**Background**

Panel and furniture workshops store faced boards on edge but saw them lying flat. Two people now carry and turn each board. These shops need an air-powered vacuum lifter for wood panels that hangs from their own crane, so one operator can take a panel upright and lay it on the saw table. We expect to sell 60 a year.

**Goals**

- Lift one faced, airtight panel of up to 250 kg and 40 mm thickness.
- Take panels from 1,300 x 900 mm to 2,800 x 1,500 mm.
- Turn 90 degrees between upright and flat at about 15 degrees a second. Stop when the control is let go, and hold both end positions without air.
- Follow EN 13155: hold twice the rated load at working vacuum, keep the panel for five minutes after the air fails, warn of low vacuum, and release only by two actions.
- With a 1,500 mm high panel gripped at mid-height and turned flat, keep the operator's hands at least 250 mm outside its edge.

**Constraints**

- Crane hook: 1 t swivel type, 32 mm wide and 48 mm deep at its thickest.
- Headroom from hook bed to panel middle: 800 mm at most.
- Width: 2,100 mm at most. Mass: 85 kg at most.
- Supply: shop air at 6 to 7 bar through a G3/8 hose connection. There is no electric supply at the hook.
- Indoor use in wood dust, about 100 panels a shift.
- Each hand grip withstands 400 N.
- Works cost: 3,000 euros at most, for a selling price near 6,000 euros.
- The maker is a steel fabricator of lifting gear. It has no machine that can bore a frame after welding, and little money for tooling.

## Design

## What 250 kg asks of the grip and the hinge

Upright is the hard case for the pads, because only friction carries the panel. With a friction coefficient of 0.5, 250 kg needs 2,453 / 0.5 = 4.9 kN of suction.

It is also the hard case for the tilt. The panel stands in front of the hinge, and its weight tries to swing it down. A 40 mm panel has its middle 118.5 mm from the axis, so it asks 2,453 N x 0.1185 m = 291 N m. Beam and pads add about 21 N m, which makes 312 N m.

## Choosing the grip, the drive and the reserve

| Question | Option | Result at the brief's limits |
|---|---|---|
| Grip | Four round 300 mm pads | 0.28 m²; five minutes after air failure they hold 1.2 times the load |
| | **Two long pads** | 0.48 m²; they hold 2.0 times |
| Tilt drive | One central cylinder | Needs 5.3 kN, so a 100 mm bore (4.7 kN) is too small; a larger one stands where the hanger must go |
| | Two 63 mm cylinders | 222 N m; too weak |
| | **Two 80 mm cylinders** | 358 N m at 6 bar |
| Reserve | Separate tank | One more vessel, with brackets and mass |
| | **Sealed frame tubes** | 6.35 litres in steel that is needed anyway |

A hinge in the panel's own plane would need almost no torque, but it would stand where the panel is. The axis therefore lies behind the pads, 98.5 mm from the panel's face.

## Two cylinders and a 125 mm crank

Each cylinder hangs rod-down in a rocking trunnion and works a crank on the beam. Upright, its line passes 59.3 mm from the tilt axis: 2 x 3,016 N x 0.0593 m = 358 N m. Flat, the rods pull with 2,721 N each at 124 mm, which gives 675 N m. The weak end is therefore upright, with a margin of 1.15 for a 40 mm panel and 1.25 for an 18 mm one, before friction and pressure losses.

The quarter turn uses 153 mm of the 160 mm stroke. Stop blocks in the forks catch the beam before the pistons bottom, with 2.6 mm left at one end and 4.2 mm at the other.

A double pilot-operated check valve traps the air when the lever is let go. Trapped air is springy and can leak, so a spring also drives a 16 mm bolt into the beam's lug at both end positions. At 40 mm from the axis it carries 312 / 0.040 = 7.8 kN. A small air cylinder draws it back when the tilt lever is worked, but its 220 N can't free a bolt under that load: the lever must first press the beam to its stop.

## Vacuum stored in the frame

Crossbar, handle rails and beam ring hold 0.82 + 1.47 + 4.06 = 6.35 litres behind a non-return valve. Starting at -0.84 bar with a leak of 0.8 litres a minute, five minutes leave -0.84 + 4.0 / 6.35 = -0.21 bar. That holds 5.0 kN by friction, twice the panel's weight. Every seam of these tubes must therefore pass a leak test.

Gauge and alarm sense the pads themselves, past the valve and filter. The alarm has its own battery. The vacuum valve has a catch, so release takes two actions.

## Beam, handle and hanger

The beam is two 40 x 40 x 3 mm tubes, joined at the ends. Flat, each pad loads it with 1.32 kN at 611 mm from the nearest pivot lug. Shared by two tubes, that is 403 N m over 4,760 mm³, or 85 N/mm².

The handle puts the grips 1,143 mm from the tilt axis. Its length is set by the controls: with rails 45 mm shorter, the inner tip of the vacuum valve's lever would be only 232 mm outside a flat 1,500 mm panel, and the air cock's handle 244 mm. If one 30 x 30 x 2.5 mm rail took the whole 400 N, it would see 440 N m over 2,230 mm³, or 197 N/mm², below S235's yield of 235.

The hook line lies 17 mm from the middle of a flat panel, so a heavy panel hangs nearly level once it is flat. The price is paid upright, where the middle of a 40 mm panel is 153 mm off that line and 250 kg makes the lifter lean an estimated 10 degrees. A longer hanger would reduce the lean but cost headroom. At lift-off the lean also swings the foot of a 1,500 mm high panel, 1,407 mm below the hook's bed, by 1,407 x sin 10° = 244 mm towards the operator. Moving the hanger's eye over the panel would only trade this for a flat panel that hangs 170 mm off the line. The hook would also strike the upright panel's top, 93 mm above its bed; to clear it, 750 mm of panel, 48 mm of hook and the 77 mm that the panel's middle sinks partway through the turn make 875 mm, against 800 mm of headroom. The brief's headroom and its upright panel must therefore be reconciled with the workshops before release.

## Pads that slide and seal

Each pad plate is 730 x 284 mm and slides 380 mm along the beam. A channel guides it, and a strap with an M12 clamping lever holds it. Two shoulder screws keep the pad on the beam even with the lever out.

The plates are aluminium. In steel the pair would weigh 21 kg more and take the lifter past 85 kg. Most of the little tooling money goes into the seal's mould, since the lip must be one piece with the plate.

## Pieces and processes

With no boring after welding, every bearing seat in frame and beam is finished in its loose plate. Jig bars through the seats then line the plates up for welding.

| Pieces | Material | Process | What it asks of the shape |
|---|---|---|---|
| Crossbar, rails, beam tubes, bridges | S235 tube | saw, drill, weld | stock sections, straight or mitred cuts |
| Cheeks, lugs, gable, hanger | S355, 10 to 15 mm | laser; seats bored or drilled | flat outlines |
| Pivot pins, trunnion bolts | C45 | turn | journals 0.3 mm under 20 mm for jig error |
| Lock bolt | 42CrMo4 | turn, harden | simple round steps |
| Pivot bushes | phosphor bronze | turn | flange as thrust face |
| Trunnion blocks | aluminium 7075 | mill | standard cylinder face |
| Rod eyes | C45 | mill | rod thread and bush seat |
| Pad carriers | S235 | laser, bend, weld, zinc | open channel |
| Clamp straps | S355 | laser, drill, zinc | flat |
| Pad plates | aluminium 6061, 10 mm | laser, drill | flat |
| Seals | nitrile | compression moulding on the plate | open lip that parts at its tip |
| Mats, buffers | nitrile sheet | steel-rule die | flat |

Cylinders, valves, ejector, filters, gauge, alarm, levers, sintered bushes and fittings are bought.

## Air and hoses

Air enters at a cock under the control plate and runs along the far rail to a filter-regulator. From there it feeds the ejector, the tilt valve and a blow-gun line. A slack vacuum hose crosses from the handle to the filter under the beam, where wood dust is caught. The tubes to the cylinders' lower ports are tight: the shorter has an estimated 14 mm to spare when upright.

## Building and servicing it

1. Weld frame and beam on their jig bars, leak-test and paint.
2. Press in the bushes, hang the beam in its forks, shim the far lug and fit pins and keepers.
3. Fit the lock, the cylinders and their crank pins.
4. Build the pads and clamp them on.
5. Fit hanger, valves and instruments, then run the hoses.
6. Proof-load with the air off.

The pivots are greased through nipples in the pins. Two screws free each keeper, and then its pin draws out.

## Check against the brief

- **250 kg, 40 mm thick:** not shown. The margin of 1.15 leaves under 0.8 bar of the 6 for friction, throttles and air line; that loss must be worked out, and a larger bore fitted if it is more. Thicker boards eat it up.
- **Panel sizes:** met at the small end; the pads close up to 1,148 x 794 mm over their lips. Sag of thin 2,800 mm boards is to be tested.
- **90 degrees at 15 degrees a second:** the angle is met between beam and frame, but missed by a 250 kg panel, which hangs 10 degrees short of upright as the lifter leans; the speed is to be tested. Empty cylinder chambers fill slowly, so a rated panel may turn about 20 degrees in its first second. That is too fast: finer throttling or an oil damper, which the model lacks, must be worked out.
- **Stop on release, hold without air:** provided by check valve and bolt; to be tested.
- **Twice the load:** met, 14.4 kN of friction at -0.6 bar against 2.45 kN.
- **Five minutes without air:** 2.0 times the load by calculation from -0.84 bar; to be tested. From -0.6 bar the same leak leaves no vacuum. To keep one load, the reserve must grow to 4.0 / (0.6 - 0.11) = 8.2 litres, or the alarm must sound at -0.74 bar.
- **Warning and two-action release:** release met, as the catch is drawn 5 mm before the lever turns 90 degrees. The alarm is silent above 60% vacuum, so it warns too late for the five minutes.
- **Hands clear of the edge:** met at the grips, 322 mm to their rims, and at the tilt lever and the valve's catch. The inner tip of the vacuum valve's lever is 277 mm out and the air cock's handle 289 mm. Fingers closed round either reach about 25 mm further in, which leaves 252 and 264 mm. On a guessed finger the 252 mm is too close to 250 mm to count as met; the valve's lever must be shortened at its inner end, or the rails lengthened.
- **Hook:** met, with an eye of 60 x 90 mm for a section of 32 x 48 mm.
- **Headroom:** met, 734 mm at worst, partway through the turn.
- **Width:** met, 1,908 of 2,100 mm.
- **Mass:** about 77 kg estimated; to be weighed.
- **Air only, G3/8:** met, with a G3/8 cock and a battery in the alarm.
- **Dust and 100 panels a shift:** to be tested.
- **400 N on a grip:** met in bending, 197 N/mm² against a yield of 235.
- **3,000 euros:** not costed; to be priced for 60 a year before release. Frame tubes as reserve, stock tube, flat plate and standard cylinders serve it.
- **No boring after welding:** met, as all seats are finished in loose plates.

Weak spots that remain include the 10 degree lean upright and a roll of an estimated 2 to 3.5 degrees when a panel is gripped 50 mm off centre. Raw, porous board is not for this lifter.

The model that follows still has the 10 degree lean, which holds up its release because of the swinging panel. The unproven tilt margin, the fast start, the late alarm with its small reserve and the valve's long lever hold it up too.

design.py (build123d, millimetres) builds the pieces and their assembly, and ends with product, the parts list, where each made piece names the folder of its shop programs. Its other words: bodies: what moves as one, the first standing still; joins: how the copies of a body hold; joints: a tree, each at 0 in the pose drawn; stops: copies that meet at the end of a range; loops: pins that close a linkage; cables: drawn only; order: each copy with the way it comes from, and how far; show: about six seconds of the product at work; stands: false if it is held, hung or bolted down; mounted: what a wall, door or bench holds; bends: pressed aside as the other moves; carries: the load of its use; yearly: how many are made in a year; spec: the ratings, loads, sizes and flows of such a product; drives: what moves each axis; tools: tool points with their payload. Part 1 of 3:

FILE: design.py
"""Air-powered tilting vacuum lifter for wood panels, 250 kg."""

import math

from build123d import *

# Frame sizes are x (to the operator), y (along the beam) and z (up), from the middle between the pads' backs.
# Beam sizes are n (off the pads' backs), y and u (up the panel), from the same point.

HEIGHT = 1000  # pad centres over the floor
LEAN = 17  # the panel leans so far from upright
TILT = 90  # upright to flat

# Stock plate
SHEET, THIN, PLATE, THICK = 3, 6, 12, 15

# Threads: major diameter, pitch
G18, G14, G38 = (9.728, 0.907), (13.16, 1.337), (16.66, 1.337)  # ISO 228 pipe threads G1/8, G1/4, G3/8
M4, M5, M6, M8, M10, M12, M16 = (4, 0.7), (5, 0.8), (6, 1), (8, 1.25), (10, 1.5), (12, 1.75), (16, 2)
M20_FINE, M22_FINE = (20, 1.5), (22, 1.5)

# Pads
PAD_Y = 780  # centres, at the outer end of their travel
PAD_W, PAD_L, PAD_R, PAD_T = 284, 730, 80, 10
WINDOW_W, WINDOW_L, WINDOW_R = 250, 664, 62  # plate left bare inside the rim
RIM_T, LIP_OUT = 2.5, 32  # seal: its rim on the plate's back, and the flare of its lip beyond the plate
LIP_TRAVEL, LIP_LAND, LIP_ROOT = 8, 3.5, 8  # the free lip stands so far before the mat; its end, and its depth on the plate's edge
MAT_T, MAT_GAP = 4, 12  # friction mat and its gap to the plate's edge
MAT_SLOT, MAT_PITCH, MAT_SLOTS, MAT_SPINE = 8, 49, 11, 60  # air ways in the mat
PORT_U, PLUG_U = -245, 186  # hose port, two spare ports
FACE_N = -PAD_T - MAT_T  # the panel's face

# Pad carriers
MOUNT_W, MOUNT_L, MOUNT_R = 160, 190, 5
BOLT_Y, BOLT_U, BOLT_HOLE, BOLT_HEAD = 130, 160, 11, 22.4  # ISO 10642 M10, countersunk from the suction side
BUFFER_D, BUFFER_BORE, BUFFER_T, MOUNT_N = 28, 16.5, 10, 9.5  # barely squeezed rubber rings, on which the pad rocks
SPACER_D, SPACER_L, MOUNT_HOLE = 16, MOUNT_N + THIN, 17.5  # the nuts are drawn tight on sleeves, which slide in the mounting plate
PAD_SCREW_L, PAD_WASHER_T = 45, 4  # the screws' heads are bedded in sealant
SADDLE_W, SADDLE_H, SADDLE_T, SADDLE_BEND, SADDLE_PLAY = 130, 43, 5, 5, 1  # a channel round both tubes
KEY_L, KEY_W, KEY_T, TAP_ROOM = 80, 28, 25, 14  # runs in the gap between the tubes; hole under its thread
STRAP_W, STRAP_L, STRAP_T, STRAP_HOLE = 40, 112, 12, 13
ARM_W, ARM_L, GUIDE_PITCH, GUIDE_HOLE, GUIDE_TAP, GUIDE_DRILL = 24, 80, 56, 11, 15, 19  # the strap's arms ride on two shoulder screws

# Beam: a mitred ring of tube, welded airtight
TUBE, TUBE_WALL, TUBE_R, TUBE_U = 40, 3, 5, 40
BACK_N = MOUNT_N + THIN + SADDLE_T
FRONT_N, TUBE_N = BACK_N + TUBE, BACK_N + TUBE / 2
BRIDGE_Y = PAD_Y + KEY_L / 2 + TUBE / 2
SADDLE_GAP = 2 * (TUBE_U + SADDLE_PLAY) + TUBE
SEAT_PLAY = 0.6  # weld gap beside a tube in a lug
SLIDE = 380  # travel of a pad
PAD_STOP, PAD_STOP_T = 22, 4  # inner stop of a pad, on the upper tube's back
PAD_STOP_Y = PAD_Y - SLIDE - SADDLE_W / 2 - PAD_STOP / 2
MANIFOLD_Y, MANIFOLD_L, MANIFOLD_W, MANIFOLD_H, MANIFOLD_DROP = -110, 60, 40, 50, 32
MANIFOLD_BORE, MANIFOLD_TAP, PORT_BORE, PORT_TAP = 15.25, 12, 11.8, 10  # cores and thread depths of G3/8 and G1/4 ports

# Tilt: all seats and pin holes are finished in the loose plates, which are then welded on jig bars
PIVOT_N, PIVOT_U = FRONT_N + 24, 52
CRANK_N, CRANK_U, CRANK_R, CRANK_T = FRONT_N + 28, -73, 22, 10
PIN_D, PIN_SEAT, CRANK_HOLE = 20, 26, 20.25  # bore of all bushes, their H7 seat, and the crank pins' holes
JOURNAL = PIN_D - 0.3  # pivot pins and trunnions: the jig holds welded holes in line to 0.2
PIVOT_FLANGE, PIVOT_FLANGE_T, PIVOT_BUSH_L = 34, 3, 6.5  # the flange stays 7 off the tube, clear of the lug's weld
PIVOT_BUSH_BORE = 20.06  # before it is pressed in
PLAY, PRESS, END_PLAY, LEAD_IN = 0.05, 0.08, 1, 0.5  # off a spigot, on a bush, beside a trunnion's flange; chamfer of a seat's mouth
FORK_PLAY, SHIM_T = 3, 2  # beside each flange: the near lug floats, and shims chosen to suit locate the far one
SECTOR_R, LOCK_R, SECTOR_HOLE = 58, 40, 18  # locking sector of the lug
LOCK_D, LOCK_HOLE, LOCK_TRAVEL, LOCK_NOSE, LOCK_TIP = 16, 16.25, 25, 3.5, 13  # locking bolt and its tapered nose
LOCK_STUD, LOCK_RELIEF, LOCK_RELIEF_D = 10, 2, 4.4  # its stud for the piston rod
SLEEVE_W, SLEEVE_L, SLEEVE_TAP, SLEEVE_DRILL = 40, 50, 13, 16  # its guide, which carries the lock's cylinder
HORN_R, HORN_H, STOP_R, STOP_L = 66, 14, 59.5, 24  # end stops
LUG_GAP = PIVOT_FLANGE_T + FORK_PLAY
FORK_GAP = THICK + 2 * LUG_GAP
FORK_R, FORK_BACK, FORK_NOSE = 20, 27, 90
FORK_OUT = FORK_GAP / 2 + PLATE
PIVOT_PIN_L = 2 * FORK_OUT + 13
KEEPER_W, KEEPER_L, KEEPER_PITCH, KEEPER_BITE, KEEPER_TURN, KEEPER_HOLE, KEEPER_PLAY = 22, 50, 30, 4, 25, 6.6, 0.3
KEEPER_AT = PIN_D / 2 - KEEPER_BITE + 13.5
GREASE_D, GREASE_CROSS, NIPPLE_TAP = 5, 3, 8
CYL_Y, TRUNNION_X, TRUNNION_Z = 250, 177, 165
BLOCK_W, BLOCK_BACK, BLOCK_FRONT = 103, 22, 14  # the trunnion block's faces, from its axis
BLOCK_T = BLOCK_BACK + BLOCK_FRONT
BLOCK_SPIGOT, BLOCK_SINK, BLOCK_SINK_D, COLLAR_SEAT = 4, 11, 18, 45.1  # inside of the trunnion block
SPIGOT_SEAT = JOURNAL + PLAY
HEAD_AF, HEAD_T, HEAD_LAND, BOLT_THREAD, RELIEF_D, RELIEF_L = 24, 9, 23, 24, 13, 4.15  # trunnion bolts
EYE_R, EYE_W, EYE_L, EYE_TAP, EYE_DRILL = 20, 30, 49, 31, 33.5
JAM_NUT, EYE_SET = 10, 2  # the eye can be set so far either way on its rod
EYE_PLAY = 3.25  # the eye floats so far either way between its lugs

# Centre frame
BAR_X, BAR_W, BAR_H, BAR_WALL, BAR_R = 83, 50, 40, 4, 5
BAR_FRONT, BAR_TOP = BAR_X + BAR_W / 2, TRUNNION_Z + BAR_H / 2
CHEEK_R, CHEEK_LIP = 25, 5
CHEEK_GAP = BLOCK_W / 2 + END_PLAY + 3  # from a cylinder's axis to its cheeks, over the bushes' flanges
BAR_END, LUG_Y = CYL_Y + CHEEK_GAP, CYL_Y - CHEEK_GAP - FORK_OUT
HANG_X, HANG_Z, HANG_PITCH, HANG_HOLE = BAR_FRONT - THICK / 2, 245, 56, 17.5  # two M16 clamp the hanger on the gable's back
GABLE_W, GABLE_SHOULDER, GABLE_APEX, GABLE_R, GABLE_FOOT = 200, 246, 260, 30, 64
GABLE_NOTCH = 4  # clears the rails' welds
HANGER_Z, HANGER_R, HANGER_WAIST, HANGER_W = 650, 52, 440, 40
FOOT_W, FOOT_DROP, FOOT_R, ANKLE_W, ANKLE_Z = 100, 23, 10, 56, 315  # the hanger's foot
HOOK_EYE_W, HOOK_EYE_L, HOOK_EYE_R, SWAY = 60, 90, 17, 12  # the eye, and how far it rocks in the hook
BOSS_D, BOSS_H, BOSS_HOLE, BOSS_X = 20, 12, 11, 76.5  # ports of the vacuum reserve
INTAKE_Y, LINK_Y, TAKEOFF_X = 175, -108, 925  # where they sit
SENSE_Y, SENSE_Z, SENSE_W, SENSE_UP, SENSE_DOWN, SENSE_BORE, SENSE_TAP = -78, 226, 30, 24, 34, 32, 14  # gauge block: its side ports, section, ends, bore and threads
SENSE_SCREWS = [(-8, -24), (8, -24)]
NEEDLE = 227  # the gauge reads -0.84 bar on a faced panel
DUCT_D = 16  # opens the crossbar into the rails
REGULATOR_X, REGULATOR_Z, REGULATOR_PITCH = 38, 208, 56
EJECTOR_Y, EJECTOR_Z, EJECTOR_SCREWS = 52, 210, [(8, -11), (38, -11)]
SHELF_X, SHELF_Z, SHELF_L, CHECK_PITCH, SHUTTLE_Y = 185, 156, 70, 58, 58
M5_HOLE = 5.5

# Handle; on its sloping end s runs down the slope from the knee and w stands off the rails' middle
RAIL, RAIL_WALL, RAIL_R, RAIL_Y = 30, 2.5, 3, 100
KNEE_X, DROP, RAIL_END_L = 1076, 28, 208  # fingers on the controls stay 250 off a flat panel 1500 high
DESK_S0, DESK_S1, DESK_W = 5, 211, 214
DESK_TOP = RAIL / 2 + SHEET
SLOT_Y, SLOT_S0, SLOT_S1, SLOT_W = -62, 20, 186, 30
VALVE_S, VALVE_Y, VALVE_SPAN, BULKHEAD_HOLE = 87, 4, 110, 23.5
TILT_S, TILT_SCREWS = 166, [(-38, 25), (12, 25)]  # the tilt valve hangs under the slot
GUARD_S, GUARD_Y, GUARD_W, GUARD_H, GUARD_D, GUARD_BEND, GUARD_GAP = 125, 42, 44, 40, 6, 9, 1
POST_D, POST_H, POST_TAP, POST_DRILL, POST_HOLE = 16, 30, 15, 19, 9  # carries the guard loop
TAB_S, TAB_W, TAB_DROP, TAB_R = 163, 60, 58, 20  # carries the air inlet, welded to plate and rail
TAB_Y = RAIL_Y - RAIL / 2 - TAB_W / 2
GRIP_S, GRIP_D, GRIP_WALL, GRIP_L = 150, 22, 2, 76

# The panel, and the crane's hook
PANEL_L, PANEL_H, PANEL_T, PANEL_Y, PANEL_U = 2070, 1490, 18, -25, -85
HOOK_R, HOOK_NECK = 36, 160
HOOK_Z = HANGER_Z + HOOK_EYE_W / 2 - 1 + HOOK_R

MIN, MAX = (Align.CENTER, Align.CENTER, Align.MIN), (Align.CENTER, Align.CENTER, Align.MAX)


def leaned(n, u, lean=LEAN):
    """x and z of a point of the beam."""
    c, s = math.cos(math.radians(lean)), math.sin(math.radians(lean))
    return n * c - u * s, n * s + u * c


def tangent(point, centre, radius, side):
    """Where a line from point touches a circle, passing it on the left (1) or on the right (-1)."""
    turn = math.atan2(point[1] - centre[1], point[0] - centre[0]) - side * math.acos(radius / math.dist(point, centre))
    return centre[0] + radius * math.cos(turn), centre[1] + radius * math.sin(turn)


def mouths(piece, *diameters):
    """The rims of a piece's holes of these sizes."""
    return piece.edges().filter_by(GeomType.CIRCLE).filter_by(lambda edge: edge.is_closed and round(2 * edge.radius, 2) in diameters)


def rod_lever(lean):
    """From the tilt axis to a cylinder's line."""
    x, z = leaned(CRANK_N - PIVOT_N, CRANK_U - PIVOT_U, lean)
    return abs(x * (TRUNNION_Z - PIVOT[1]) - z * (TRUNNION_X - PIVOT[0])) / rod_span(lean)


def rod_span(lean):
    """From a trunnion to its crank pin."""
    x, z = leaned(CRANK_N - PIVOT_N, CRANK_U - PIVOT_U, lean)
    return math.dist((PIVOT[0] + x, PIVOT[1] + z), TRUNNION)


PIVOT, CRANK, TRUNNION = leaned(PIVOT_N, PIVOT_U), leaned(CRANK_N, CRANK_U), (TRUNNION_X, TRUNNION_Z)
KEEPER_SCREWS = [(PIVOT[0] + x, PIVOT[1] + z) for x, z in (leaned(KEEPER_AT, side * KEEPER_PITCH / 2, KEEPER_TURN) for side in (-1, 1))]
LOCK_AT = PIVOT[0], PIVOT[1] + LOCK_R
SECTOR_HOLES = [(PIVOT_N, PIVOT_U + LOCK_R), (PIVOT_N + LOCK_R, PIVOT_U)]  # upright, flat
PAD_BOLTS = [(a * BOLT_Y / 2, b * BOLT_U / 2) for a in (-1, 1) for b in (-1, 1)]
GUIDES = [(side * GUIDE_PITCH / 2, 0) for side in (-1, 1)]
HANG_BOLTS = [(side * HANG_PITCH / 2, HANG_Z) for side in (-1, 1)]
GABLE_SCREWS = [(side * REGULATOR_PITCH / 2, REGULATOR_Z) for side in (-1, 1)] + [(EJECTOR_Y + y, EJECTOR_Z + z) for y, z in EJECTOR_SCREWS]
GABLE_SCREWS += [(SENSE_Y + y, SENSE_Z + z) for y, z in SENSE_SCREWS]
SHELF_SCREWS = [-CHECK_PITCH / 2, CHECK_PITCH / 2, SHUTTLE_Y]
CRANK_GAP = EYE_W + 2 * (3 + EYE_PLAY)
CRANK_GRIP = CRANK_GAP + 2 * CRANK_T
TRUNNION_GRIP = PLATE + 3 + 2 * END_PLAY + BLOCK_SPIGOT


# ---- Centre frame


def make_crossbar():
    """Sealed by the outer cheeks, it is part of the vacuum reserve."""
    with BuildPart() as bar:
        with BuildSketch(Plane.XZ):
            RectangleRounded(BAR_W, BAR_H, BAR_R)
            RectangleRounded(BAR_W - 2 * BAR_WALL, BAR_H - 2 * BAR_WALL, BAR_R - BAR_WALL, mode=Mode.SUBTRACT)
        extrude(amount=BAR_END, both=True)
        with Locations((BOSS_X - BAR_X, INTAKE_Y, 0)):
            Cylinder(BOSS_HOLE / 2, BAR_H, align=MIN, mode=Mode.SUBTRACT)
        with Locations((BOSS_X - BAR_X, LINK_Y, 0)):
            Cylinder(BOSS_HOLE / 2, BAR_H, align=MAX, mode=Mode.SUBTRACT)
        with BuildSketch(Plane.YZ):
            with Locations((-RAIL_Y, 0), (RAIL_Y, 0)):
                Circle(DUCT_D / 2)
        extrude(amount=BAR_W, mode=Mode.SUBTRACT)
    return bar.part


def make_outer_cheek():
    back = BAR_X - BAR_W / 2 - CHEEK_LIP
    with BuildPart() as cheek:
        with BuildSketch() as outline:
            with Locations((back, TRUNNION_Z)):
                Rectangle(TRUNNION_X - back, 2 * CHEEK_R, align=(Align.MIN, Align.CENTER))
            fillet(outline.vertices().group_by(Axis.X)[0], 3)
            with Locations(TRUNNION):
                Circle(CHEEK_R)
                Circle(PIN_SEAT / 2, mode=Mode.SUBTRACT)
        extrude(amount=PLATE)
        chamfer(mouths(cheek, PIN_SEAT), LEAD_IN)
    return cheek.part


def fork_outline(*front):
    """A cheek of the tilt fork: under the crossbar, up its front, through the given corners and round the pivot."""
    heel, low = (BAR_X - BAR_W / 2 + BAR_R, BAR_TOP - BAR_H), PIVOT[1] - FORK_R + 4
    toe, back = (PIVOT[0] + FORK_NOSE, low), (PIVOT[0] - FORK_BACK, PIVOT[1] + FORK_R)
    with BuildSketch() as outline:
        Polygon(PIVOT, tangent(toe, PIVOT, FORK_R, 1), toe, *front, (BAR_FRONT, BAR_TOP - BAR_R), (BAR_FRONT, heel[1]), heel, (back[0], heel[1] - 6), back, tangent(back, PIVOT, FORK_R, -1), align=None)
        with Locations(PIVOT):
            Circle(FORK_R)
            Circle(PIN_D / 2, mode=Mode.SUBTRACT)
    return outline.sketch


def make_pivot_cheek():
    """The outer leg of a tilt fork, which also carries a cylinder's inner trunnion."""
    throat = (PIVOT[0] + FORK_NOSE, PIVOT[1] + 30)
    with BuildPart() as cheek:
        with BuildSketch():
            add(fork_outline(throat, tangent(throat, TRUNNION, CHEEK_R, -1), TRUNNION, (TRUNNION_X, TRUNNION_Z + CHEEK_R), (BAR_FRONT + 10, TRUNNION_Z + CHEEK_R)))
            with Locations(TRUNNION):
                Circle(CHEEK_R)
                Circle(PIN_SEAT / 2, mode=Mode.SUBTRACT)
            with Locations(*KEEPER_SCREWS):
                Circle(M6[0] / 2, mode=Mode.SUBTRACT)
        extrude(amount=PLATE)
        chamfer(mouths(cheek, PIN_SEAT, PIN_D), LEAD_IN)
    return cheek.part


def make_fork_cheek():
    """The inner leg of a tilt fork; the far one carries the locking bolt's guide."""
    with BuildPart() as cheek:
        with BuildSketch():
            add(fork_outline((PIVOT[0] + FORK_NOSE, PIVOT[1] + 30), (BAR_FRONT + 14, BAR_TOP - BAR_R)))
            with Locations(LOCK_AT):
                Circle(LOCK_HOLE / 2, mode=Mode.SUBTRACT)
        extrude(amount=PLATE)
        chamfer(mouths(cheek, PIN_D, LOCK_HOLE), LEAD_IN)
    return cheek.part


def flat(length, width, thickness, corner=0):
    with BuildPart() as plate:
        with BuildSketch():
            RectangleRounded(length, width, corner) if corner else Rectangle(length, width)
        extrude(amount=thickness)
    return plate.part


def make_stop_block():
    return flat(STOP_L, FORK_GAP, THICK)


def make_lock_sleeve():
    """It is welded on with a mandrel through its bore and the cheek's."""
    with BuildPart() as sleeve:
        Box(SLEEVE_W, SLEEVE_W, SLEEVE_L, align=MIN)
        Hole(LOCK_HOLE / 2)
        chamfer(mouths(sleeve, LOCK_HOLE), LEAD_IN)
        with Locations(*[(*at, SLEEVE_L) for at in LATCH_SCREWS]):
            CounterBoreHole((M4[0] - M4[1]) / 2, M4[0] / 2, SLEEVE_TAP, SLEEVE_DRILL)
    return sleeve.part


def make_lock_bolt():
    """z = 0 lies on the piston rod's end. Hardened and tempered, it bears the rated load alone; its whole length stays in its guide's bore or ahead of it."""
    r, stud, neck = LOCK_D / 2, M6[0] / 2, LOCK_RELIEF_D / 2
    with BuildPart() as bolt:
        with BuildSketch(Plane.XZ):
            Polygon((0, -LOCK_L), (LOCK_TIP / 2, -LOCK_L), (r, LOCK_NOSE - LOCK_L), (r, -1), (r - 1, 0), (neck, 0), (neck, LOCK_RELIEF), (stud, LOCK_RELIEF), (stud, LOCK_STUD - 1), (stud - 1, LOCK_STUD), (0, LOCK_STUD), align=None)
        revolve(axis=Axis.Z)
    return bolt.part


def make_gable():
    """It is welded along the top and the bottom of the crossbar's front, between the rails."""
    apex, shoulder = (0, GABLE_APEX), (GABLE_FOOT, GABLE_SHOULDER)
    foot, notch = BAR_TOP - BAR_H, (RAIL_Y - RAIL / 2 - GABLE_NOTCH, TRUNNION_Z + RAIL / 2 + GABLE_NOTCH)
    with BuildPart() as plate:
        with BuildSketch() as outline:
            Polygon((0, foot), (notch[0], foot), notch, (GABLE_W / 2, notch[1]), (GABLE_W / 2, GABLE_SHOULDER), shoulder, tangent(shoulder, apex, GABLE_R, -1), apex, align=None)
            fillet(outline.vertices().group_by(Axis.X)[-1].sort_by(Axis.Y)[-1], 10)
            fillet(outline.vertices().sort_by_distance((*notch, 0))[0], GABLE_NOTCH)
            mirror(about=Plane.YZ)
            with Locations(apex):
                Circle(GABLE_R)
            with Locations(*HANG_BOLTS):
                Circle(HANG_HOLE / 2, mode=Mode.SUBTRACT)
            with Locations(*GABLE_SCREWS):
                Circle(M5[0] / 2, mode=Mode.SUBTRACT)
        extrude(amount=THICK)
    return plate.part


def make_hanger():
    """A plate with a closed eye for the crane's hook; it is fast on the frame, so the lifter rocks about the hook alone."""
    eye, low, waist = (0, HANGER_Z), (0, HANGER_Z + HOOK_EYE_W / 2 - HOOK_EYE_L + HOOK_EYE_R), (HANGER_W / 2, HANGER_WAIST)
    flank = math.degrees(math.asin((HOOK_EYE_W / 2 - HOOK_EYE_R) / (eye[1] - low[1])))
    sides = [(x, centre[1] + z) for centre, r in ((low, HOOK_EYE_R), (eye, HOOK_EYE_W / 2)) for x, z in [leaned(r, 0, -flank)]]
    with BuildPart() as hanger:
        with BuildSketch() as outline:
            Polygon((0, HANG_Z - FOOT_DROP), (FOOT_W / 2, HANG_Z - FOOT_DROP), (FOOT_W / 2, HANG_Z + FOOT_DROP / 2), (ANKLE_W / 2, ANKLE_Z), waist, tangent(waist, eye, HANGER_R, -1), eye, align=None)
            fillet(outline.vertices().group_by(Axis.Y)[0].sort_by(Axis.X)[-1], FOOT_R)
            mirror(about=Plane.YZ)
            with Locations(eye):
                Circle(HANGER_R)
                Circle(HOOK_EYE_W / 2, mode=Mode.SUBTRACT)
            Polygon(*sides, *[(-x, z) for x, z in sides[::-1]], align=None, mode=Mode.SUBTRACT)
            with Locations(low):
                Circle(HOOK_EYE_R, mode=Mode.SUBTRACT)
            with Locations(*HANG_BOLTS):
                Circle(HANG_HOLE / 2, mode=Mode.SUBTRACT)
        extrude(amount=THICK)
    return hanger.part


def make_port_boss():
    with BuildPart() as boss:
        Cylinder(BOSS_D / 2, BOSS_H, align=MIN)
        chamfer(boss.edges().group_by(Axis.Z)[-1], 0.5)
        Hole(G14[0] / 2)
    return boss.part


def make_valve_shelf():
    with BuildPart() as shelf:
        with BuildSketch():
            Rectangle(SHELF_L, 2 * RAIL_Y - RAIL)
            with Locations(*[(0, y) for y in SHELF_SCREWS]):
                Circle(M5_HOLE / 2, mode=Mode.SUBTRACT)
        extrude(amount=SHEET)
    return shelf.part


def make_gauge_block():
    """G1/4 on top for the gauge, at the back for the tube from the pads' manifold, and at the side for the alarm."""
    with BuildPart() as block:
        with Locations((0, 0, SENSE_UP)):
            Box(SENSE_W, SENSE_W, SENSE_UP + SENSE_DOWN, align=MAX)
            CounterBoreHole(PORT_BORE / 2, G14[0] / 2, SENSE_TAP, SENSE_BORE)
        with Locations((0, 0, SENSE_UP - SENSE_BORE)):  # the drill's point
            Cone(0, PORT_BORE / 2, 0.3 * PORT_BORE, align=MAX, mode=Mode.SUBTRACT)
        with Locations(-Plane.YZ.offset(-SENSE_W / 2), Plane.XZ.offset(SENSE_W / 2)):
            CounterBoreHole(PORT_BORE / 2, G14[0] / 2, SENSE_TAP, SENSE_W / 2 + 1.5)
        with Locations(Plane.YZ):
            with Locations(*SENSE_SCREWS):
                Hole(M5_HOLE / 2)
    return block.part


# ---- Handle


def rail(length, port=None):
    """Square at x = -length and mitred at the knee, x = 0."""
    with BuildPart() as tube:
        with BuildSketch(Plane.YZ.offset(-length)):
            RectangleRounded(RAIL, RAIL, RAIL_R)
            RectangleRounded(RAIL - 2 * RAIL_WALL, RAIL - 2 * RAIL_WALL, RAIL_R - RAIL_WALL, mode=Mode.SUBTRACT)
        extrude(amount=length + RAIL)
        split(bisect_by=Plane.YZ.rotated((0, DROP / 2, 0)), keep=Keep.BOTTOM)
        if port:
            with BuildSketch(Plane.XZ):
                with Locations((port, 0)):
                    Circle(BOSS_HOLE / 2)
            extrude(amount=RAIL, mode=Mode.SUBTRACT)
    return tube.part


def make_near_rail():
    return rail(KNEE_X - BAR_FRONT)


def make_far_rail():
    """It leads the reserve's vacuum to the valve."""
    return rail(KNEE_X - BAR_FRONT, TAKEOFF_X - KNEE_X)


def make_rail_end():
    return rail(RAIL_END_L)


def make_end_plate():
    return flat(2 * RAIL_Y + RAIL, RAIL, THIN, RAIL_R)


def make_control_plate():
    with BuildPart() as plate:
        with BuildSketch():
            with Locations(((DESK_S0 + DESK_S1) / 2, 0)):
                RectangleRounded(DESK_S1 - DESK_S0, DESK_W, 3)
            with Locations(((SLOT_S0 + SLOT_S1) / 2, SLOT_Y)):
                SlotOverall(SLOT_S1 - SLOT_S0, SLOT_W, mode=Mode.SUBTRACT)
            with Locations((VALVE_S, VALVE_Y)):
                with GridLocations(VALVE_SPAN, 0, 2, 1):
                    Circle(BULKHEAD_HOLE / 2, mode=Mode.SUBTRACT)
            with Locations(*[(TILT_S + s, SLOT_Y + y) for s, y in TILT_SCREWS]):
                Circle(M5_HOLE / 2, mode=Mode.SUBTRACT)
            with Locations((GUARD_S, GUARD_Y)):
                Circle(POST_HOLE / 2, mode=Mode.SUBTRACT)
        extrude(amount=SHEET)
    return plate.part


def make_inlet_tab():
    with BuildPart() as tab:
        with BuildSketch() as outline:
            with Locations((0, -TAB_R)):
                Rectangle(TAB_W, TAB_R + TAB_DROP, align=(Align.CENTER, Align.MIN))
            fillet(outline.vertices().group_by(Axis.Y)[0], TAB_R)
            Circle(BULKHEAD_HOLE / 2, mode=Mode.SUBTRACT)
        extrude(amount=SHEET)
    return tab.part


def make_grip_tube():
    with BuildPart() as tube:
        Cylinder(GRIP_D / 2, GRIP_L, align=MIN)
        Hole(GRIP_D / 2 - GRIP_WALL)
    return tube.part


def make_guard_loop():
    """It keeps sleeves and knocks off the vacuum valve's catch; the weld to its post closes it."""
    side, end = GUARD_W / 2, GUARD_GAP / 2
    with BuildPart() as loop:
        with BuildLine(Plane.XZ) as path:
            FilletPolyline((end, 0), (side, 0), (side, GUARD_H), (-side, GUARD_H), (-side, 0), (-end, 0), radius=GUARD_BEND)
        with BuildSketch(Plane.YZ.offset(end)):
            Circle(GUARD_D / 2)
        sweep(path=path.line)
    return loop.part


def make_guard_post():
    with BuildPart() as post:
        Cylinder(POST_D / 2, POST_H, align=MIN)
        with Locations(-Plane.XY):
            CounterBoreHole((M8[0] - M8[1]) / 2, M8[0] / 2, POST_TAP, POST_DRILL)
    return post.part


# ---- Beam


def ring_tube(length):
    """A side of the beam's ring, along y and mitred at both ends; +z is the ring's outside."""
    with BuildPart() as tube:
        with BuildSketch(Plane.XZ):
            RectangleRounded(TUBE, TUBE, TUBE_R)
            RectangleRounded(TUBE - 2 * TUBE_WALL, TUBE - 2 * TUBE_WALL, TUBE_R - TUBE_WALL, mode=Mode.SUBTRACT)
        extrude(amount=length / 2 + TUBE, both=True)
        for end in (-1, 1):
            split(bisect_by=Plane((0, end * length / 2, 0), z_dir=(0, end, -1)), keep=Keep.BOTTOM)
    return tube.part


def make_beam_tube():
    """It is part of the vacuum reserve: the upper tube's port leads to the crossbar, the lower one's is the drain."""
    with BuildPart() as tube:
        add(ring_tube(2 * BRIDGE_Y))
        with Locations((0, LINK_Y, 0)):
            Cylinder(BOSS_HOLE / 2, TUBE, align=MIN, mode=Mode.SUBTRACT)
    return tube.part


def make_end_bridge():
    return ring_tube(2 * TUBE_U)


def make_pad_stop():
    return flat(PAD_STOP, PAD_STOP, PAD_STOP_T)


def tube_seats():
    """What a lug leaves free for the two beam tubes."""
    with BuildSketch() as seats:
        with Locations((TUBE_N, TUBE_U), (TUBE_N, -TUBE_U)):
            RectangleRounded(TUBE, TUBE + SEAT_PLAY, TUBE_R - 1)
    return seats.sketch


def make_pivot_lug():
    """Its horn meets the stop block when the panel is upright, its front edge when it is flat."""
    centre, edge, top = (PIVOT_N, PIVOT_U), PIVOT_N - THICK / 2, TUBE_U + TUBE / 2
    heel = (BACK_N + TUBE_R + 1, top + 10)
    with BuildPart() as lug:
        with BuildSketch():
            with Locations(centre):
                Circle(SECTOR_R)
            Polygon(tangent(heel, centre, SECTOR_R, 1), heel, (heel[0], -TUBE_U), (FRONT_N, -TUBE_U), (FRONT_N, TUBE_R - top), (FRONT_N + 8, TUBE_R - top), (edge, -TUBE_U), (edge, PIVOT_U), align=None)
            with Locations((PIVOT_N, PIVOT_U + THICK / 2)):
                Rectangle(HORN_R, HORN_H, align=(Align.MIN, Align.MIN))
            add(tube_seats(), mode=Mode.SUBTRACT)
            with Locations(centre):
                Circle(PIN_SEAT / 2, mode=Mode.SUBTRACT)
            with Locations(*SECTOR_HOLES):
                Circle(SECTOR_HOLE / 2, mode=Mode.SUBTRACT)
        extrude(amount=THICK)
        chamfer(mouths(lug, PIN_SEAT, SECTOR_HOLE), LEAD_IN)
    return lug.part


def make_crank_lug():
    centre, bottom = (CRANK_N, CRANK_U), -TUBE_U - TUBE / 2
    heel, toe = (BACK_N + 12, bottom - 6), (FRONT_N + 6, TUBE / 2 - TUBE_U - TUBE_R)
    with BuildPart() as lug:
        with BuildSketch():
            Polygon(heel, tangent(heel, centre, CRANK_R, -1), centre, tangent(toe, centre, CRANK_R, 1), toe, (heel[0], toe[1]), align=None)
            with Locations(centre):
                Circle(CRANK_R)
                Circle(CRANK_HOLE / 2, mode=Mode.SUBTRACT)
            add(tube_seats(), mode=Mode.SUBTRACT)
        extrude(amount=CRANK_T)
        chamfer(mouths(lug, CRANK_HOLE), LEAD_IN)
    return lug.part


def make_manifold():
    """G3/8 at both ends for the pads' hoses and in front for the filter; G1/4 below for the tube to gauge and alarm."""
    with BuildPart() as block:
        with Locations((0, 0, MANIFOLD_DROP)):
            Box(MANIFOLD_W, MANIFOLD_L, MANIFOLD_H, align=MAX)
        with Locations(Plane.XZ.offset(MANIFOLD_L / 2), Plane.ZX.offset(MANIFOLD_L / 2)):
            CounterBoreHole(MANIFOLD_BORE / 2, G38[0] / 2, MANIFOLD_TAP, MANIFOLD_L / 2)
        with Locations(Plane.YZ.offset(MANIFOLD_W / 2)):
            CounterBoreHole(MANIFOLD_BORE / 2, G38[0] / 2, MANIFOLD_TAP, MANIFOLD_W / 2)
        with Locations(-Plane.XY.offset(MANIFOLD_DROP - MANIFOLD_H)):
            CounterBoreHole(PORT_BORE / 2, G14[0] / 2, PORT_TAP, MANIFOLD_H - MANIFOLD_DROP)
    return block.part


# ---- Pins, bushes and the cylinders' mounts


def make_pivot_pin():
    """z = 0 is the face that the keeper lies on."""
    top = PIVOT_PIN_L - 2 * FORK_OUT - 2
    with BuildPart() as pin:
        with Locations((0, 0, top)):
            Cylinder(JOURNAL / 2, PIVOT_PIN_L, align=MAX)
        chamfer(pin.edges().filter_by(GeomType.CIRCLE), 1)
        with Locations((PIN_D / 2 - KEEPER_BITE, 0, -KEEPER_PLAY)):
            Box(PIN_D, PIN_D, THIN + 2 * KEEPER_PLAY, align=(Align.MIN, Align.CENTER, Align.MIN), mode=Mode.SUBTRACT)
        with Locations((0, 0, top)):
            Hole(GREASE_D / 2, top + FORK_OUT + 4)
            Hole(M6[0] / 2, NIPPLE_TAP)
        with BuildSketch(Plane.YZ):
            with Locations((0, -FORK_OUT)):
                Circle(GREASE_CROSS / 2)
        extrude(amount=PIN_D, mode=Mode.SUBTRACT)
    return pin.part


def make_keeper():
    with BuildPart() as keeper:
        with BuildSketch():
            with Locations((PIN_D / 2 - KEEPER_BITE + KEEPER_PLAY, 0)):
                RectangleRounded(KEEPER_W, KEEPER_L, 3, align=(Align.MIN, Align.CENTER))
            with Locations((KEEPER_AT, 0)):
                with GridLocations(0, KEEPER_PITCH, 1, 2):
                    Circle(KEEPER_HOLE / 2, mode=Mode.SUBTRACT)
        extrude(amount=THIN)
    return keeper.part


def make_pivot_bush():
    """Its bore closes to size as it is pressed in."""
    with BuildPart() as bush:
        Cylinder((PIN_SEAT + PRESS) / 2, PIVOT_BUSH_L, align=MAX)
        chamfer(bush.edges().group_by(Axis.Z)[0], 0.5)
        Cylinder(PIVOT_FLANGE / 2, PIVOT_FLANGE_T, align=MIN)
        Hole(PIVOT_BUSH_BORE / 2)
    return bush.part


def make_trunnion_bolt():
    """Its shoulder is drawn tight in the block, with thread locker; it turns with the block, in the cheek's bush."""
    r, grip, end = JOURNAL / 2, TRUNNION_GRIP, -TRUNNION_GRIP - BOLT_THREAD
    with BuildPart() as bolt:
        with BuildSketch(Plane.XZ):
            Polygon((0, 0), (0, end), (M16[0] / 2 - 1.5, end), (M16[0] / 2, end + 1.5), (M16[0] / 2, -grip - RELIEF_L), (RELIEF_D / 2, -grip - RELIEF_L), (RELIEF_D / 2, -grip), (r - 0.5, -grip), (r, 0.5 - grip), (r, 0), align=None)
        revolve(axis=Axis.Z)
        with BuildSketch():
            RegularPolygon(HEAD_AF / 2, 6, major_radius=False)
        extrude(amount=HEAD_T)
        with BuildSketch(Plane.XZ):
            Polygon((HEAD_LAND / 2, HEAD_T), (HEAD_LAND / 2 + 4, HEAD_T - 4 * math.tan(math.pi / 6)), (HEAD_LAND / 2 + 4, HEAD_T), align=None)
        revolve(axis=Axis.Z, mode=Mode.SUBTRACT)
    return bolt.part


def make_trunnion_block():
    """It takes the ISO 15552 front face of an 80 mm cylinder: collar 45, four M10 on a 72 mm square."""
    with BuildPart() as block:
        with BuildSketch(Plane.XY.offset(-BLOCK_BACK)):
            RectangleRounded(BLOCK_W, CYL_E, CYL_E / 10)
            Circle(COLLAR_SEAT / 2, mode=Mode.SUBTRACT)
        extrude(amount=BLOCK_T)
        chamfer(mouths(block, COLLAR_SEAT).sort_by(Axis.Z)[0], LEAD_IN)
        with Locations((0, 0, BLOCK_FRONT)):
            with GridLocations(CYL_TG, CYL_TG, 2, 2):
                CounterBoreHole(BOLT_HOLE / 2, BLOCK_SINK_D / 2, BLOCK_SINK)
        with Locations(Plane.YZ.offset(BLOCK_W / 2), -Plane.YZ.offset(-BLOCK_W / 2)):
            CounterBoreHole(M16[0] / 2, SPIGOT_SEAT / 2, BLOCK_SPIGOT, BLOCK_W / 2)
        seats = mouths(block, round(SPIGOT_SEAT, 2)).sort_by(Axis.X)
        chamfer([seats[0], seats[-1]], LEAD_IN)
    return block.part


def make_rod_eye():
    """Its shank takes the M20 x 1.5 rod thread of ISO 15552."""
    with BuildPart() as eye:
        with BuildSketch(Plane.YZ):
            Circle(EYE_R)
            Rectangle(2 * EYE_R, EYE_L, align=(Align.CENTER, Align.MAX))
            Circle(PIN_SEAT / 2, mode=Mode.SUBTRACT)
        extrude(amount=EYE_W / 2, both=True)
        with Locations((0, 0, -EYE_L)):
            Cylinder((M20_FINE[0] - M20_FINE[1]) / 2, EYE_DRILL, align=MIN, mode=Mode.SUBTRACT)
            Cylinder(M20_FINE[0] / 2, EYE_TAP, align=MIN, mode=Mode.SUBTRACT)
        chamfer(mouths(eye, PIN_SEAT), LEAD_IN)
    return eye.part


# ---- Pads: x along the beam, y up the panel, z = 0 on the plate's back


def make_pad_plate():
    with BuildPart() as plate:
        with BuildSketch():
            RectangleRounded(PAD_W, PAD_L, PAD_R)
            with Locations((0, PORT_U)):
                Circle(G38[0] / 2, mode=Mode.SUBTRACT)
            with Locations((0, PLUG_U), (0, -PLUG_U)):
                Circle(G18[0] / 2, mode=Mode.SUBTRACT)
        extrude(amount=-PAD_T)
        with Locations(-Plane.XY.offset(-PAD_T)):
            with Locations(*PAD_BOLTS):
                CounterSinkHole(BOLT_HOLE / 2, BOLT_HEAD / 2, counter_sink_angle=90)
    return plate.part


def pad_body(rows):
    """A solid through the plate's outline at each (z, so much further out)."""
    with BuildPart() as body:
        for z, out in rows:
            with BuildSketch(Plane.XY.offset(z)):
                RectangleRounded(PAD_W + 2 * out, PAD_L + 2 * out, PAD_R + out)
        loft(ruled=True)
    return body.part


def seal_outside():
    return pad_body([(FACE_N - LIP_TRAVEL, LIP_OUT), (-RIM_T, 8), (RIM_T - 1.5, 3.5), (RIM_T, 0)])


def seal_inside():
    """The room under the lip, into which it folds, and the plate."""
    with BuildPart() as room:
        add(pad_body([(FACE_N - LIP_TRAVEL, LIP_OUT - LIP_LAND), (-LIP_ROOT, 6)]))
        with BuildSketch():
            RectangleRounded(PAD_W, PAD_L, PAD_R)
        extrude(amount=-PAD_T)
    return room.part


def make_pad_seal():
    """Vulcanised on the plate's edge and back. The lip is drawn free; a panel folds it back until the mat bears."""
    with BuildPart() as seal:
        add(seal_outside())
        add(seal_inside(), mode=Mode.SUBTRACT)
        with BuildSketch():
            RectangleRounded(WINDOW_W, WINDOW_L, WINDOW_R)
        extrude(amount=RIM_T, mode=Mode.SUBTRACT)
    return seal.part


def make_friction_mat():
    """It bears the panel, and its slots spread the vacuum from the port."""
    with BuildPart() as mat:
        with BuildSketch():
            RectangleRounded(PAD_W - 2 * MAT_GAP, PAD_L - 2 * MAT_GAP, PAD_R - MAT_GAP)
            with GridLocations(PAD_W / 2 + MAT_SPINE, MAT_PITCH, 2, MAT_SLOTS):
                SlotOverall(PAD_W / 2, MAT_SLOT, mode=Mode.SUBTRACT)
            with Locations((0, PORT_U)):
                with Locations((PAD_W / 4, 0)):
                    SlotCenterToCenter(PAD_W / 2, 3 * MAT_SLOT, mode=Mode.SUBTRACT)
        extrude(amount=MAT_T)
    return mat.part


def make_rubber_buffer():
    return washer(BUFFER_BORE, BUFFER_D, BUFFER_T)


def make_pad_spacer():
    return washer(BOLT_HOLE, SPACER_D, SPACER_L)


def make_mounting_plate():
    with BuildPart() as plate:
        with BuildSketch():
            RectangleRounded(MOUNT_W, MOUNT_L, MOUNT_R)
            with Locations(*PAD_BOLTS):
                Circle(MOUNT_HOLE / 2, mode=Mode.SUBTRACT)
            Circle(TAP_ROOM / 2, mode=Mode.SUBTRACT)
        extrude(amount=THIN)
    return plate.part


def make_saddle():
    """Its legs guide the pad along the tubes' outer faces."""
    with BuildPart() as saddle:
        with BuildSketch(Plane.YZ):
            RectangleRounded(SADDLE_GAP + 2 * SADDLE_T, 2 * SADDLE_H, SADDLE_BEND + SADDLE_T, align=(Align.CENTER, Align.MIN))
            with Locations((0, SADDLE_T)):
                RectangleRounded(SADDLE_GAP, 2 * SADDLE_H, SADDLE_BEND, align=(Align.CENTER, Align.MIN), mode=Mode.SUBTRACT)
        extrude(amount=SADDLE_W / 2, both=True)
        split(bisect_by=Plane.XY.offset(SADDLE_H), keep=Keep.BOTTOM)
        fillet(saddle.edges().filter_by(Axis.Y).group_by(Axis.Z)[-1], MOUNT_R)
        Hole(TAP_ROOM / 2)
    return saddle.part


def make_saddle_key():
    with BuildPart() as key:
        with BuildSketch():
            RectangleRounded(KEY_L, KEY_W, 3)
            Circle(M12[0] / 2, mode=Mode.SUBTRACT)
        extrude(amount=KEY_T)
        with Locations(*[(*at, KEY_T) for at in GUIDES]):
            CounterBoreHole((M8[0] - M8[1]) / 2, M8[0] / 2, GUIDE_TAP, GUIDE_DRILL)
    return key.part


def make_clamp_strap():
    """The shoulder screws keep it square across the tubes, and keep the pad on the beam even with the lever taken out."""
    with BuildPart() as strap:
        with BuildSketch() as outline:
            Rectangle(STRAP_W, STRAP_L)
            Rectangle(ARM_L, ARM_W)
            fillet(outline.vertices(), 3)
            Circle(STRAP_HOLE / 2, mode=Mode.SUBTRACT)
            with Locations(*GUIDES):
                Circle(GUIDE_HOLE / 2, mode=Mode.SUBTRACT)
        extrude(amount=STRAP_T)
    return strap.part


def make_panel():
    return flat(PANEL_L, PANEL_H, PANEL_T)


# ---- Bought units

AIR_TUBE, PILOT_TUBE, MAIN_HOSE, PAD_HOSE = 8, 6, 17, 15
PUSH_H, PUSH_REACH, PUSH_L, PUSH_THREAD = 15.5, 23.5, 21, 7  # push-in fittings
THROTTLE_H, THROTTLE_REACH = 16, 28
TEE_L, TEE_H, PILOT_L, PILOT_THREAD = 36, 13, 19, 4  # run tee, and the lock's M5 fitting
SHUTTLE_L, SHUTTLE_W, SHUTTLE_H, SHUTTLE_PORTS, SHUTTLE_PORT_Z = 40, 30, 20, (-8, 8), 14
BULKHEAD_AF, BULKHEAD_HEX, BULKHEAD_L = 27, 5, 13  # its hexagon and lock nut, and its threaded barrel
ELBOW_MALE, ELBOW_FEMALE, PIPE_GRIP = 40, 22, 9  # street elbow; how far a G3/8 thread goes in
VALVE_L = VALVE_SPAN - 2 * (ELBOW_MALE - PIPE_GRIP)
CATCH_TRAVEL = 5
FILTER_L, RETURN_L = 64, 27  # vacuum filter and non-return valve
BRANCHES = [(14, 1), (31, -1), (48, -1)]  # outlets of the branch elbow: height, side
REGULATOR_W = 40
EJECTOR_W, EJECTOR_L, EJECTOR_H, EJECTOR_PORTS = 22, 56, 34, (12, 38)
CHECK_L, CHECK_W, CHECK_H, CHECK_PORT_X, CHECK_PORT_Y = 50, 70, 26, 13, 18
TILT_PORT_S, TILT_PORT_W, TILT_PORTS, TILT_PIN_W = -56, -18, (-7, 7, 21), -10
INLET_H, PLUG_L = 24, 8
BARB_L, BARB_H, BARB_BORE, BARB_THREAD, BARBS_EACH, NECK_D, NECK_L = 21, 10.5, 7.5, 10, 4, 11.6, 3  # hose fittings
BARB_BODY, TAKEOFF_BODY, TAIL_HEX, TAIL_THREAD = 21, 16, 7, 8
ALARM_W, ALARM_L, ALARM_T, ALARM_STEM = 50, 70, 34, 9
BOWL_THREAD = (30, 1.5)
LATCH_AT = 24, 122


def hexagon(across, height):
    with BuildPart() as nut:
        with BuildSketch():
            RegularPolygon(across / 2, 6, major_radius=False)
        extrude(amount=height)
    return nut.part


def tube_socket(reach):
    """The barrel and collar of a push-in fitting, along x."""
    with BuildPart() as socket:
        Sphere(7.5)
        with Locations(Plane.YZ):
            Cylinder(7.5, reach - 2.5, align=MIN)
            Cylinder(6, reach, align=MIN)
    return socket.part


def tube_way(reach):
    with BuildPart() as way:
        with Locations(Plane.YZ):
            Cylinder(2.8, reach, align=MIN)
        with Locations(Plane.YZ.offset(reach)):
            Cylinder(AIR_TUBE / 2 + 0.1, 16, align=MAX)
    return way.part


def push_in_stack(thread, across, outlets, reach, top):
    with BuildPart() as fitting:
        add(hexagon(across, 5.5))
        Cylinder(thread[0] / 2, PUSH_THREAD, align=MAX)
        Cylinder(7, top, align=MIN)
        places = [Location((0, 0, z), (0, 0, 90 - 90 * side)) for z, side in outlets]
        with Locations(*places):
            add(tube_socket(reach))
            add(tube_way(reach), mode=Mode.SUBTRACT)
        with Locations((0, 0, -PUSH_THREAD)):
            Cylinder(3, PUSH_THREAD + outlets[-1][0] + 3, align=MIN, mode=Mode.SUBTRACT)
    return fitting.part


def make_push_in_elbow():
    return push_in_stack(G14, 16, [(PUSH_H, 1)], PUSH_REACH, PUSH_H)


def make_branch_elbow():
    return push_in_stack(G14, 16, BRANCHES, PUSH_REACH, BRANCHES[-1][0] + 9)


def make_throttle_elbow():
    """The needle on top meters the air out, the one at the back meters it in."""
    with BuildPart() as elbow:
        add(push_in_stack(G38, 20, [(THROTTLE_H, 1)], THROTTLE_REACH, THROTTLE_H + 12))
        with Locations(Plane.YZ.shift_origin((0, 0, THROTTLE_H)).offset(-4)):
            Cylinder(5, 14, align=MAX)
    return elbow.part


def straight_fitting(thread, stud, across, length, tube):
    with BuildPart() as union:
        add(hexagon(across, 5.5))
        Cylinder(thread[0] / 2, stud, align=MAX)
        Cylinder(min(tube / 2 + 3, across / 2 - 0.2), length - 2.5, align=MIN)
        Cylinder(tube / 2 + 2, length, align=MIN)
        Hole(min(3, thread[0] / 4))
        with Locations((0, 0, length)):
            Hole(tube / 2 + 0.1, 16)
    return union.part


def make_push_in_union():
    return straight_fitting(G14, PUSH_THREAD, 16, PUSH_L, AIR_TUBE)


def make_pilot_union():
    return straight_fitting(M5, PILOT_THREAD, 11, PILOT_L, PILOT_TUBE)


def make_run_tee():
    with BuildPart() as tee:
        add(straight_fitting(G14, PUSH_THREAD, 16, TEE_L, AIR_TUBE))
        with Locations(Plane.YZ.shift_origin((0, 0, TEE_H)).offset(PUSH_L)):
            Cylinder(PILOT_TUBE / 2 + 2.5, PUSH_L - 3.5, align=MAX)
            CounterBoreHole(2, PILOT_TUBE / 2 + 0.1, 15, PUSH_L)
    return tee.part


def make_shuttle_valve():
    """Air at either inlet goes on to the outlet; the outlet vents when both do."""
    with BuildPart() as valve:
        Box(SHUTTLE_L, SHUTTLE_W, SHUTTLE_H, align=MIN)
        fillet(valve.edges().filter_by(Axis.Z), 2)
        with Locations(*[Plane.YZ.shift_origin((0, y, SHUTTLE_PORT_Z)).offset(SHUTTLE_L / 2) for y in SHUTTLE_PORTS], -Plane.YZ.shift_origin((0, 0, SHUTTLE_PORT_Z)).offset(-SHUTTLE_L / 2)):
            CounterBoreHole(1.5, PILOT_TUBE / 2 + 0.1, 15, SHUTTLE_L / 2)
        with Locations((0, 0, SHUTTLE_PORT_Z)):
            Cylinder(2.2, SHUTTLE_W - 8, rotation=(90, 0, 0), mode=Mode.SUBTRACT)
        Cylinder(M5[0] / 2, 10, align=MIN, mode=Mode.SUBTRACT)
    return valve.part


def make_bulkhead():
    """Its hexagon lies on the plate, z = 0; the pipe threads at its ends seal clear of the plate."""
    with BuildPart() as body:
        add(hexagon(BULKHEAD_AF, BULKHEAD_HEX))
        Cylinder(G38[0] / 2, BULKHEAD_HEX + PIPE_GRIP - 0.5, align=MIN)
        Cylinder(M22_FINE[0] / 2, BULKHEAD_L, align=MAX)
        with Locations(-Plane.XY.offset(-BULKHEAD_L)):
            CounterBoreHole(5, G38[0] / 2, BARB_THREAD + 1)
    return body.part


def make_inlet_elbow():
    with BuildPart() as elbow:
        add(hexagon(21, 13))
        Cylinder(7, INLET_H, align=MIN)
        with Locations((0, 0, INLET_H)):
            add(tube_socket(PUSH_REACH))
            add(tube_way(PUSH_REACH), mode=Mode.SUBTRACT)
        Cylinder(G38[0] / 2, PIPE_GRIP, align=MIN, mode=Mode.SUBTRACT)
        Cylinder(3, INLET_H + 3, align=MIN, mode=Mode.SUBTRACT)
    return elbow.part


def make_street_elbow():
    """Male along +x, female down z."""
    bend = 11
    with BuildPart() as elbow:
        with BuildLine(Plane.XZ) as path:
            FilletPolyline((0, -ELBOW_FEMALE), (0, 0), (ELBOW_MALE - 14, 0), radius=bend)
        with BuildSketch(Plane.XY.offset(-ELBOW_FEMALE)):
            Circle(10)
            Circle(5, mode=Mode.SUBTRACT)
        sweep(path=path.line)
        with BuildSketch(Plane.YZ.offset(ELBOW_MALE)):
            Circle(G38[0] / 2)
            Circle(5, mode=Mode.SUBTRACT)
        extrude(amount=-14)
        with Locations((0, 0, -ELBOW_FEMALE)):
            Cylinder(12.5, 10, align=MIN)
            Cylinder(G38[0] / 2, 9.5, align=MIN, mode=Mode.SUBTRACT)
    return elbow.part


def make_vacuum_valve_body():
    with BuildPart() as body:
        with Locations(Plane.YZ.offset(-VALVE_L / 2)):
            add(hexagon(22, VALVE_L))
        Cylinder(14, VALVE_L - 22, rotation=(0, 90, 0))
        Cylinder(7, 26, align=MIN)
        with BuildSketch(Plane.XY.offset(24)):  # notched disc for the catch
            Circle(14)
            with Locations((14, 0)):
                Rectangle(8, 6.4, mode=Mode.SUBTRACT)
        extrude(amount=4)
        Cylinder(4.5, VALVE_L, rotation=(0, 90, 0), mode=Mode.SUBTRACT)
        with Locations(Plane.YZ.offset(VALVE_L / 2), -Plane.YZ.offset(-VALVE_L / 2)):
            Hole(G38[0] / 2, PIPE_GRIP + 1)
        Sphere(8.1, mode=Mode.SUBTRACT)
        Cylinder(3.6, 30, align=MIN, mode=Mode.SUBTRACT)
        with Locations(Plane.ZX):  # vent for the pads
            Cylinder(2, 15, align=MIN, mode=Mode.SUBTRACT)
    return body.part


def make_vacuum_valve_lever():
    with BuildPart() as lever:
        Sphere(8)
        Cylinder(3.5, 35, align=MIN)
        Cylinder(4.5, 20, rotation=(0, 90, 0), mode=Mode.SUBTRACT)
        with Locations(Plane.XZ):  # with the valve shut, this port leads from the pads to the vent
            Cylinder(2, 10, align=MIN, mode=Mode.SUBTRACT)
        with BuildSketch(Plane.XY.offset(29)):
            with Locations((-5, 0)):
                SlotOverall(88, 13)
        extrude(amount=4)
    return lever.part


def make_vacuum_valve_catch():
    with BuildPart() as catch:
        with Locations((18, 0, 31.5)):
            Box(22, 18, 6.4)
        fillet(catch.edges().group_by(Axis.Z)[-1], 1)
        with Locations((13.2, 0, 26.4)):
            Box(6, 6, 4)
        with Locations((18, 0, 31)):
            Box(30, 13.2, 4.2, mode=Mode.SUBTRACT)
    return catch.part


def make_tilt_valve_body():
    with BuildPart() as body:
        with Locations((TILT_PORT_S + 6, TILT_PORTS[1], 0)):
            Box(75, 50, 30, align=(Align.MIN, Align.CENTER, Align.MAX))
        fillet(body.edges().filter_by(Axis.Z), 3)
        with Locations(*[-Plane.YZ.shift_origin((0, y, TILT_PORT_W)).offset(TILT_PORT_S) for y in TILT_PORTS]):
            Cylinder(6, 8, align=MAX)
            Hole(AIR_TUBE / 2 + 0.1, 16)
        with Locations((-34, TILT_PORTS[1], -30), (-14, TILT_PORTS[1], -30)):  # exhaust silencers
            Cone(4, 6, 12, align=MAX)
        Box(18, 10.2, 17, align=MAX, mode=Mode.SUBTRACT)
        with Locations((0, 0, TILT_PIN_W)):
            Cylinder(2.05, 20.4, rotation=(90, 0, 0), mode=Mode.SUBTRACT)
        with Locations(*TILT_SCREWS):
            Hole(M5[0] / 2, 10)
    return body.part


def make_tilt_valve_lever():
    with BuildPart() as lever:
        Cylinder(2, 20, rotation=(90, 0, 0))
        Cylinder(5.5, 10, rotation=(90, 0, 0))
        Cylinder(3, 22, align=MIN)
        with Locations((0, 0, 22)):
            Sphere(7.5)
    return lever.part

def make_check_valve():
    """Each inlet feeds one row of two outlets."""
    with BuildPart() as block:
        Box(CHECK_L, CHECK_W, CHECK_H, align=MIN)
        chamfer(block.edges().filter_by(Axis.Z), 2)
        for side, z in ((-1, 8), (1, 15)):
            with Locations(*[(side * CHECK_PORT_X, y, CHECK_H) for y in (-CHECK_PORT_Y, CHECK_PORT_Y)]):
                CounterBoreHole(2, G14[0] / 2, PUSH_THREAD + 1, CHECK_H - z)
            with Locations((side * CHECK_PORT_X, 0, z)):
                Cylinder(2.2, 2 * CHECK_PORT_Y + 5, rotation=(90, 0, 0), mode=Mode.SUBTRACT)
            with Locations(Plane.YZ.shift_origin((0, side * CHECK_PORT_Y, 10)).offset(CHECK_L / 2)):
                Hole(G14[0] / 2, PUSH_THREAD + 1)
            with Locations(Plane.YZ.shift_origin((0, side * CHECK_PORT_Y, z - 1)).offset(CHECK_L / 2)):
                Hole(1.8, CHECK_L / 2 - side * CHECK_PORT_X)
        with GridLocations(0, CHECK_PITCH, 1, 2):
            Cylinder(M5[0] / 2, 10, align=MIN, mode=Mode.SUBTRACT)
    return block.part


def make_regulator():
    reach = BAR_FRONT - REGULATOR_X
    with BuildPart() as body:
        Box(REGULATOR_W, REGULATOR_W, 36)
        chamfer(body.edges().filter_by(Axis.Z), 4)
        Cylinder(11, 30, align=MIN)
        with Locations((0, 0, 28)):  # knob
            Cone(15, 13, 30, align=MIN)
        with Locations(-Plane.YZ.offset(-REGULATOR_W / 2)):  # its pressure gauge
            Cylinder(15, 12, align=MIN)
        with Locations((reach, 0, 0)):  # its bracket
            Box(reach, 24, 16, align=(Align.MAX, Align.CENTER, Align.CENTER))
            Box(SHEET, REGULATOR_PITCH + 16, 20, align=(Align.MAX, Align.CENTER, Align.CENTER))
        with Locations(Plane.YZ.offset(reach)):
            with GridLocations(REGULATOR_PITCH, 0, 2, 1):
                Hole(M5_HOLE / 2, SHEET)
        with Locations(Plane.XZ.offset(REGULATOR_W / 2), Plane.ZX.offset(REGULATOR_W / 2)):
            CounterBoreHole(4, G14[0] / 2, PUSH_THREAD + 2, REGULATOR_W / 2)
        with Locations((0, 0, -18)):
            Cylinder(BOWL_THREAD[0] / 2, 8, align=MIN, mode=Mode.SUBTRACT)
    return body.part


def make_regulator_bowl():
    with BuildPart() as bowl:
        with Locations((0, 0, -18)):
            Cylinder(17, 52, align=MAX)
            fillet(bowl.edges().group_by(Axis.Z)[0], 10)
            Cylinder(4, 62, align=MAX)  # drain
            Cylinder(BOWL_THREAD[0] / 2, 7, align=MIN)
        with Locations((0, 0, -11)):
            Hole(12.5, 49)
    return bowl.part


def make_ejector():
    """Air enters the first port and blows from the nozzle into the throat; the second port sucks."""
    air, suction = EJECTOR_PORTS
    with BuildPart() as body:
        Box(EJECTOR_W, EJECTOR_L, EJECTOR_H, align=(Align.CENTER, Align.MIN, Align.CENTER))
        with Locations(Plane.ZX.offset(EJECTOR_L)):  # silencer
            Cylinder(10, 40, align=MIN)
            Cylinder(6, 40, align=MIN, mode=Mode.SUBTRACT)
            Cone(1.5, 3, EJECTOR_L - suction, align=MAX, mode=Mode.SUBTRACT)
        with Locations(Plane.ZX.offset(air)):
            Cone(2.5, 0.75, suction - air, align=MIN, mode=Mode.SUBTRACT)
        with Locations(*[(0, y, EJECTOR_H / 2) for y in EJECTOR_PORTS]):
            CounterBoreHole(4, G14[0] / 2, PUSH_THREAD + 1, EJECTOR_H / 2 + 4)
        with Locations(Plane.YZ):
            with Locations(*EJECTOR_SCREWS):
                Hole(M5_HOLE / 2)
    return body.part


def make_non_return_valve():
    with BuildPart() as valve:
        add(hexagon(17, RETURN_L))
        Cylinder(G14[0] / 2, PIPE_GRIP, align=MAX)
        with Locations((0, 0, RETURN_L)):
            CounterBoreHole(3.5, G14[0] / 2, PIPE_GRIP)
    return valve.part


def make_vacuum_alarm():
    """Its stem senses the pads; the case holds the vacuum switch, the sounder and a 9 V block."""
    top = ALARM_STEM + ALARM_T
    with BuildPart() as alarm:
        add(hexagon(17, ALARM_STEM))
        Cylinder(G14[0] / 2, PIPE_GRIP, align=MAX)
        with BuildSketch(Plane.XY.offset(ALARM_STEM)):
            RectangleRounded(ALARM_W, ALARM_L, 6)
        extrude(amount=ALARM_T)
        fillet(alarm.edges().group_by(Axis.Z)[-1], 2)
        with BuildSketch(Plane.XY.offset(top - 8)):  # seam of the battery lid
            Rectangle(ALARM_W, ALARM_L)
            RectangleRounded(ALARM_W - 1, ALARM_L - 1, 5.5, mode=Mode.SUBTRACT)
        extrude(amount=0.6, mode=Mode.SUBTRACT)
        with Locations((0, 12, top)):  # sound holes
            with PolarLocations(8, 6):
                Hole(1.5, 3)
        with Locations((0, -18, top)):  # test button
            Cylinder(4, 2, align=MIN)
        with Locations((0, 0, -PIPE_GRIP)):
            Cylinder(2, 14, align=MIN, mode=Mode.SUBTRACT)
    return alarm.part


def make_vacuum_filter():
    with BuildPart() as case:
        add(hexagon(22, FILTER_L))
        with Locations((0, 0, FILTER_L / 2)):
            Cylinder(17, FILTER_L - 24)
            Cylinder(14, FILTER_L - 30, mode=Mode.SUBTRACT)
        Cylinder(G38[0] / 2, PIPE_GRIP, align=MAX)
        with Locations((0, 0, FILTER_L)):
            CounterBoreHole(5, G38[0] / 2, PIPE_GRIP + 1)
    return case.part


def barbs():
    """The tail for a hose of 10 mm bore, with the neck that its ferrule is crimped on."""
    pitch = (BARB_L - NECK_L) / BARBS_EACH
    with BuildPart() as tail:
        Cylinder(NECK_D / 2, NECK_L, align=MIN)
        with Locations(*[(0, 0, NECK_L + k * pitch) for k in range(BARBS_EACH)]):
            Cone(5.6, 4.9, pitch, align=MIN)
    return tail.part


def barb_elbow(thread, body):
    with BuildPart() as elbow:
        Box(body, body, 2 * BARB_H, align=MIN)
        fillet(elbow.faces().sort_by(Axis.X)[0].edges().sort_by(Axis.Z)[-1], 0.45 * body)
        chamfer(elbow.edges().filter_by(Axis.Z), 0.1 * body)
        Cylinder(thread[0] / 2, BARB_THREAD, align=MAX)
        with Locations(Plane.YZ.shift_origin((0, 0, BARB_H)).offset(body / 2)):
            add(barbs())
        with Locations((0, 0, BARB_H)):
            Sphere(BARB_BORE / 2 + 0.2, mode=Mode.SUBTRACT)
            Cylinder(BARB_BORE / 2, BARB_H + BARB_THREAD, align=MAX, mode=Mode.SUBTRACT)
            Cylinder(BARB_BORE / 2, body + BARB_L, rotation=(0, 90, 0), align=MIN, mode=Mode.SUBTRACT)
    return elbow.part


def make_hose_elbow():
    return barb_elbow(G38, BARB_BODY)


def make_takeoff_elbow():
    return barb_elbow(G14, TAKEOFF_BODY)


def make_hose_tail():
    with BuildPart() as tail:
        add(hexagon(19, TAIL_HEX))
        Cylinder(G38[0] / 2, TAIL_THREAD, align=MAX)
        with Locations((0, 0, TAIL_HEX)):
            add(barbs())
        Hole(BARB_BORE / 2)
    return tail.part
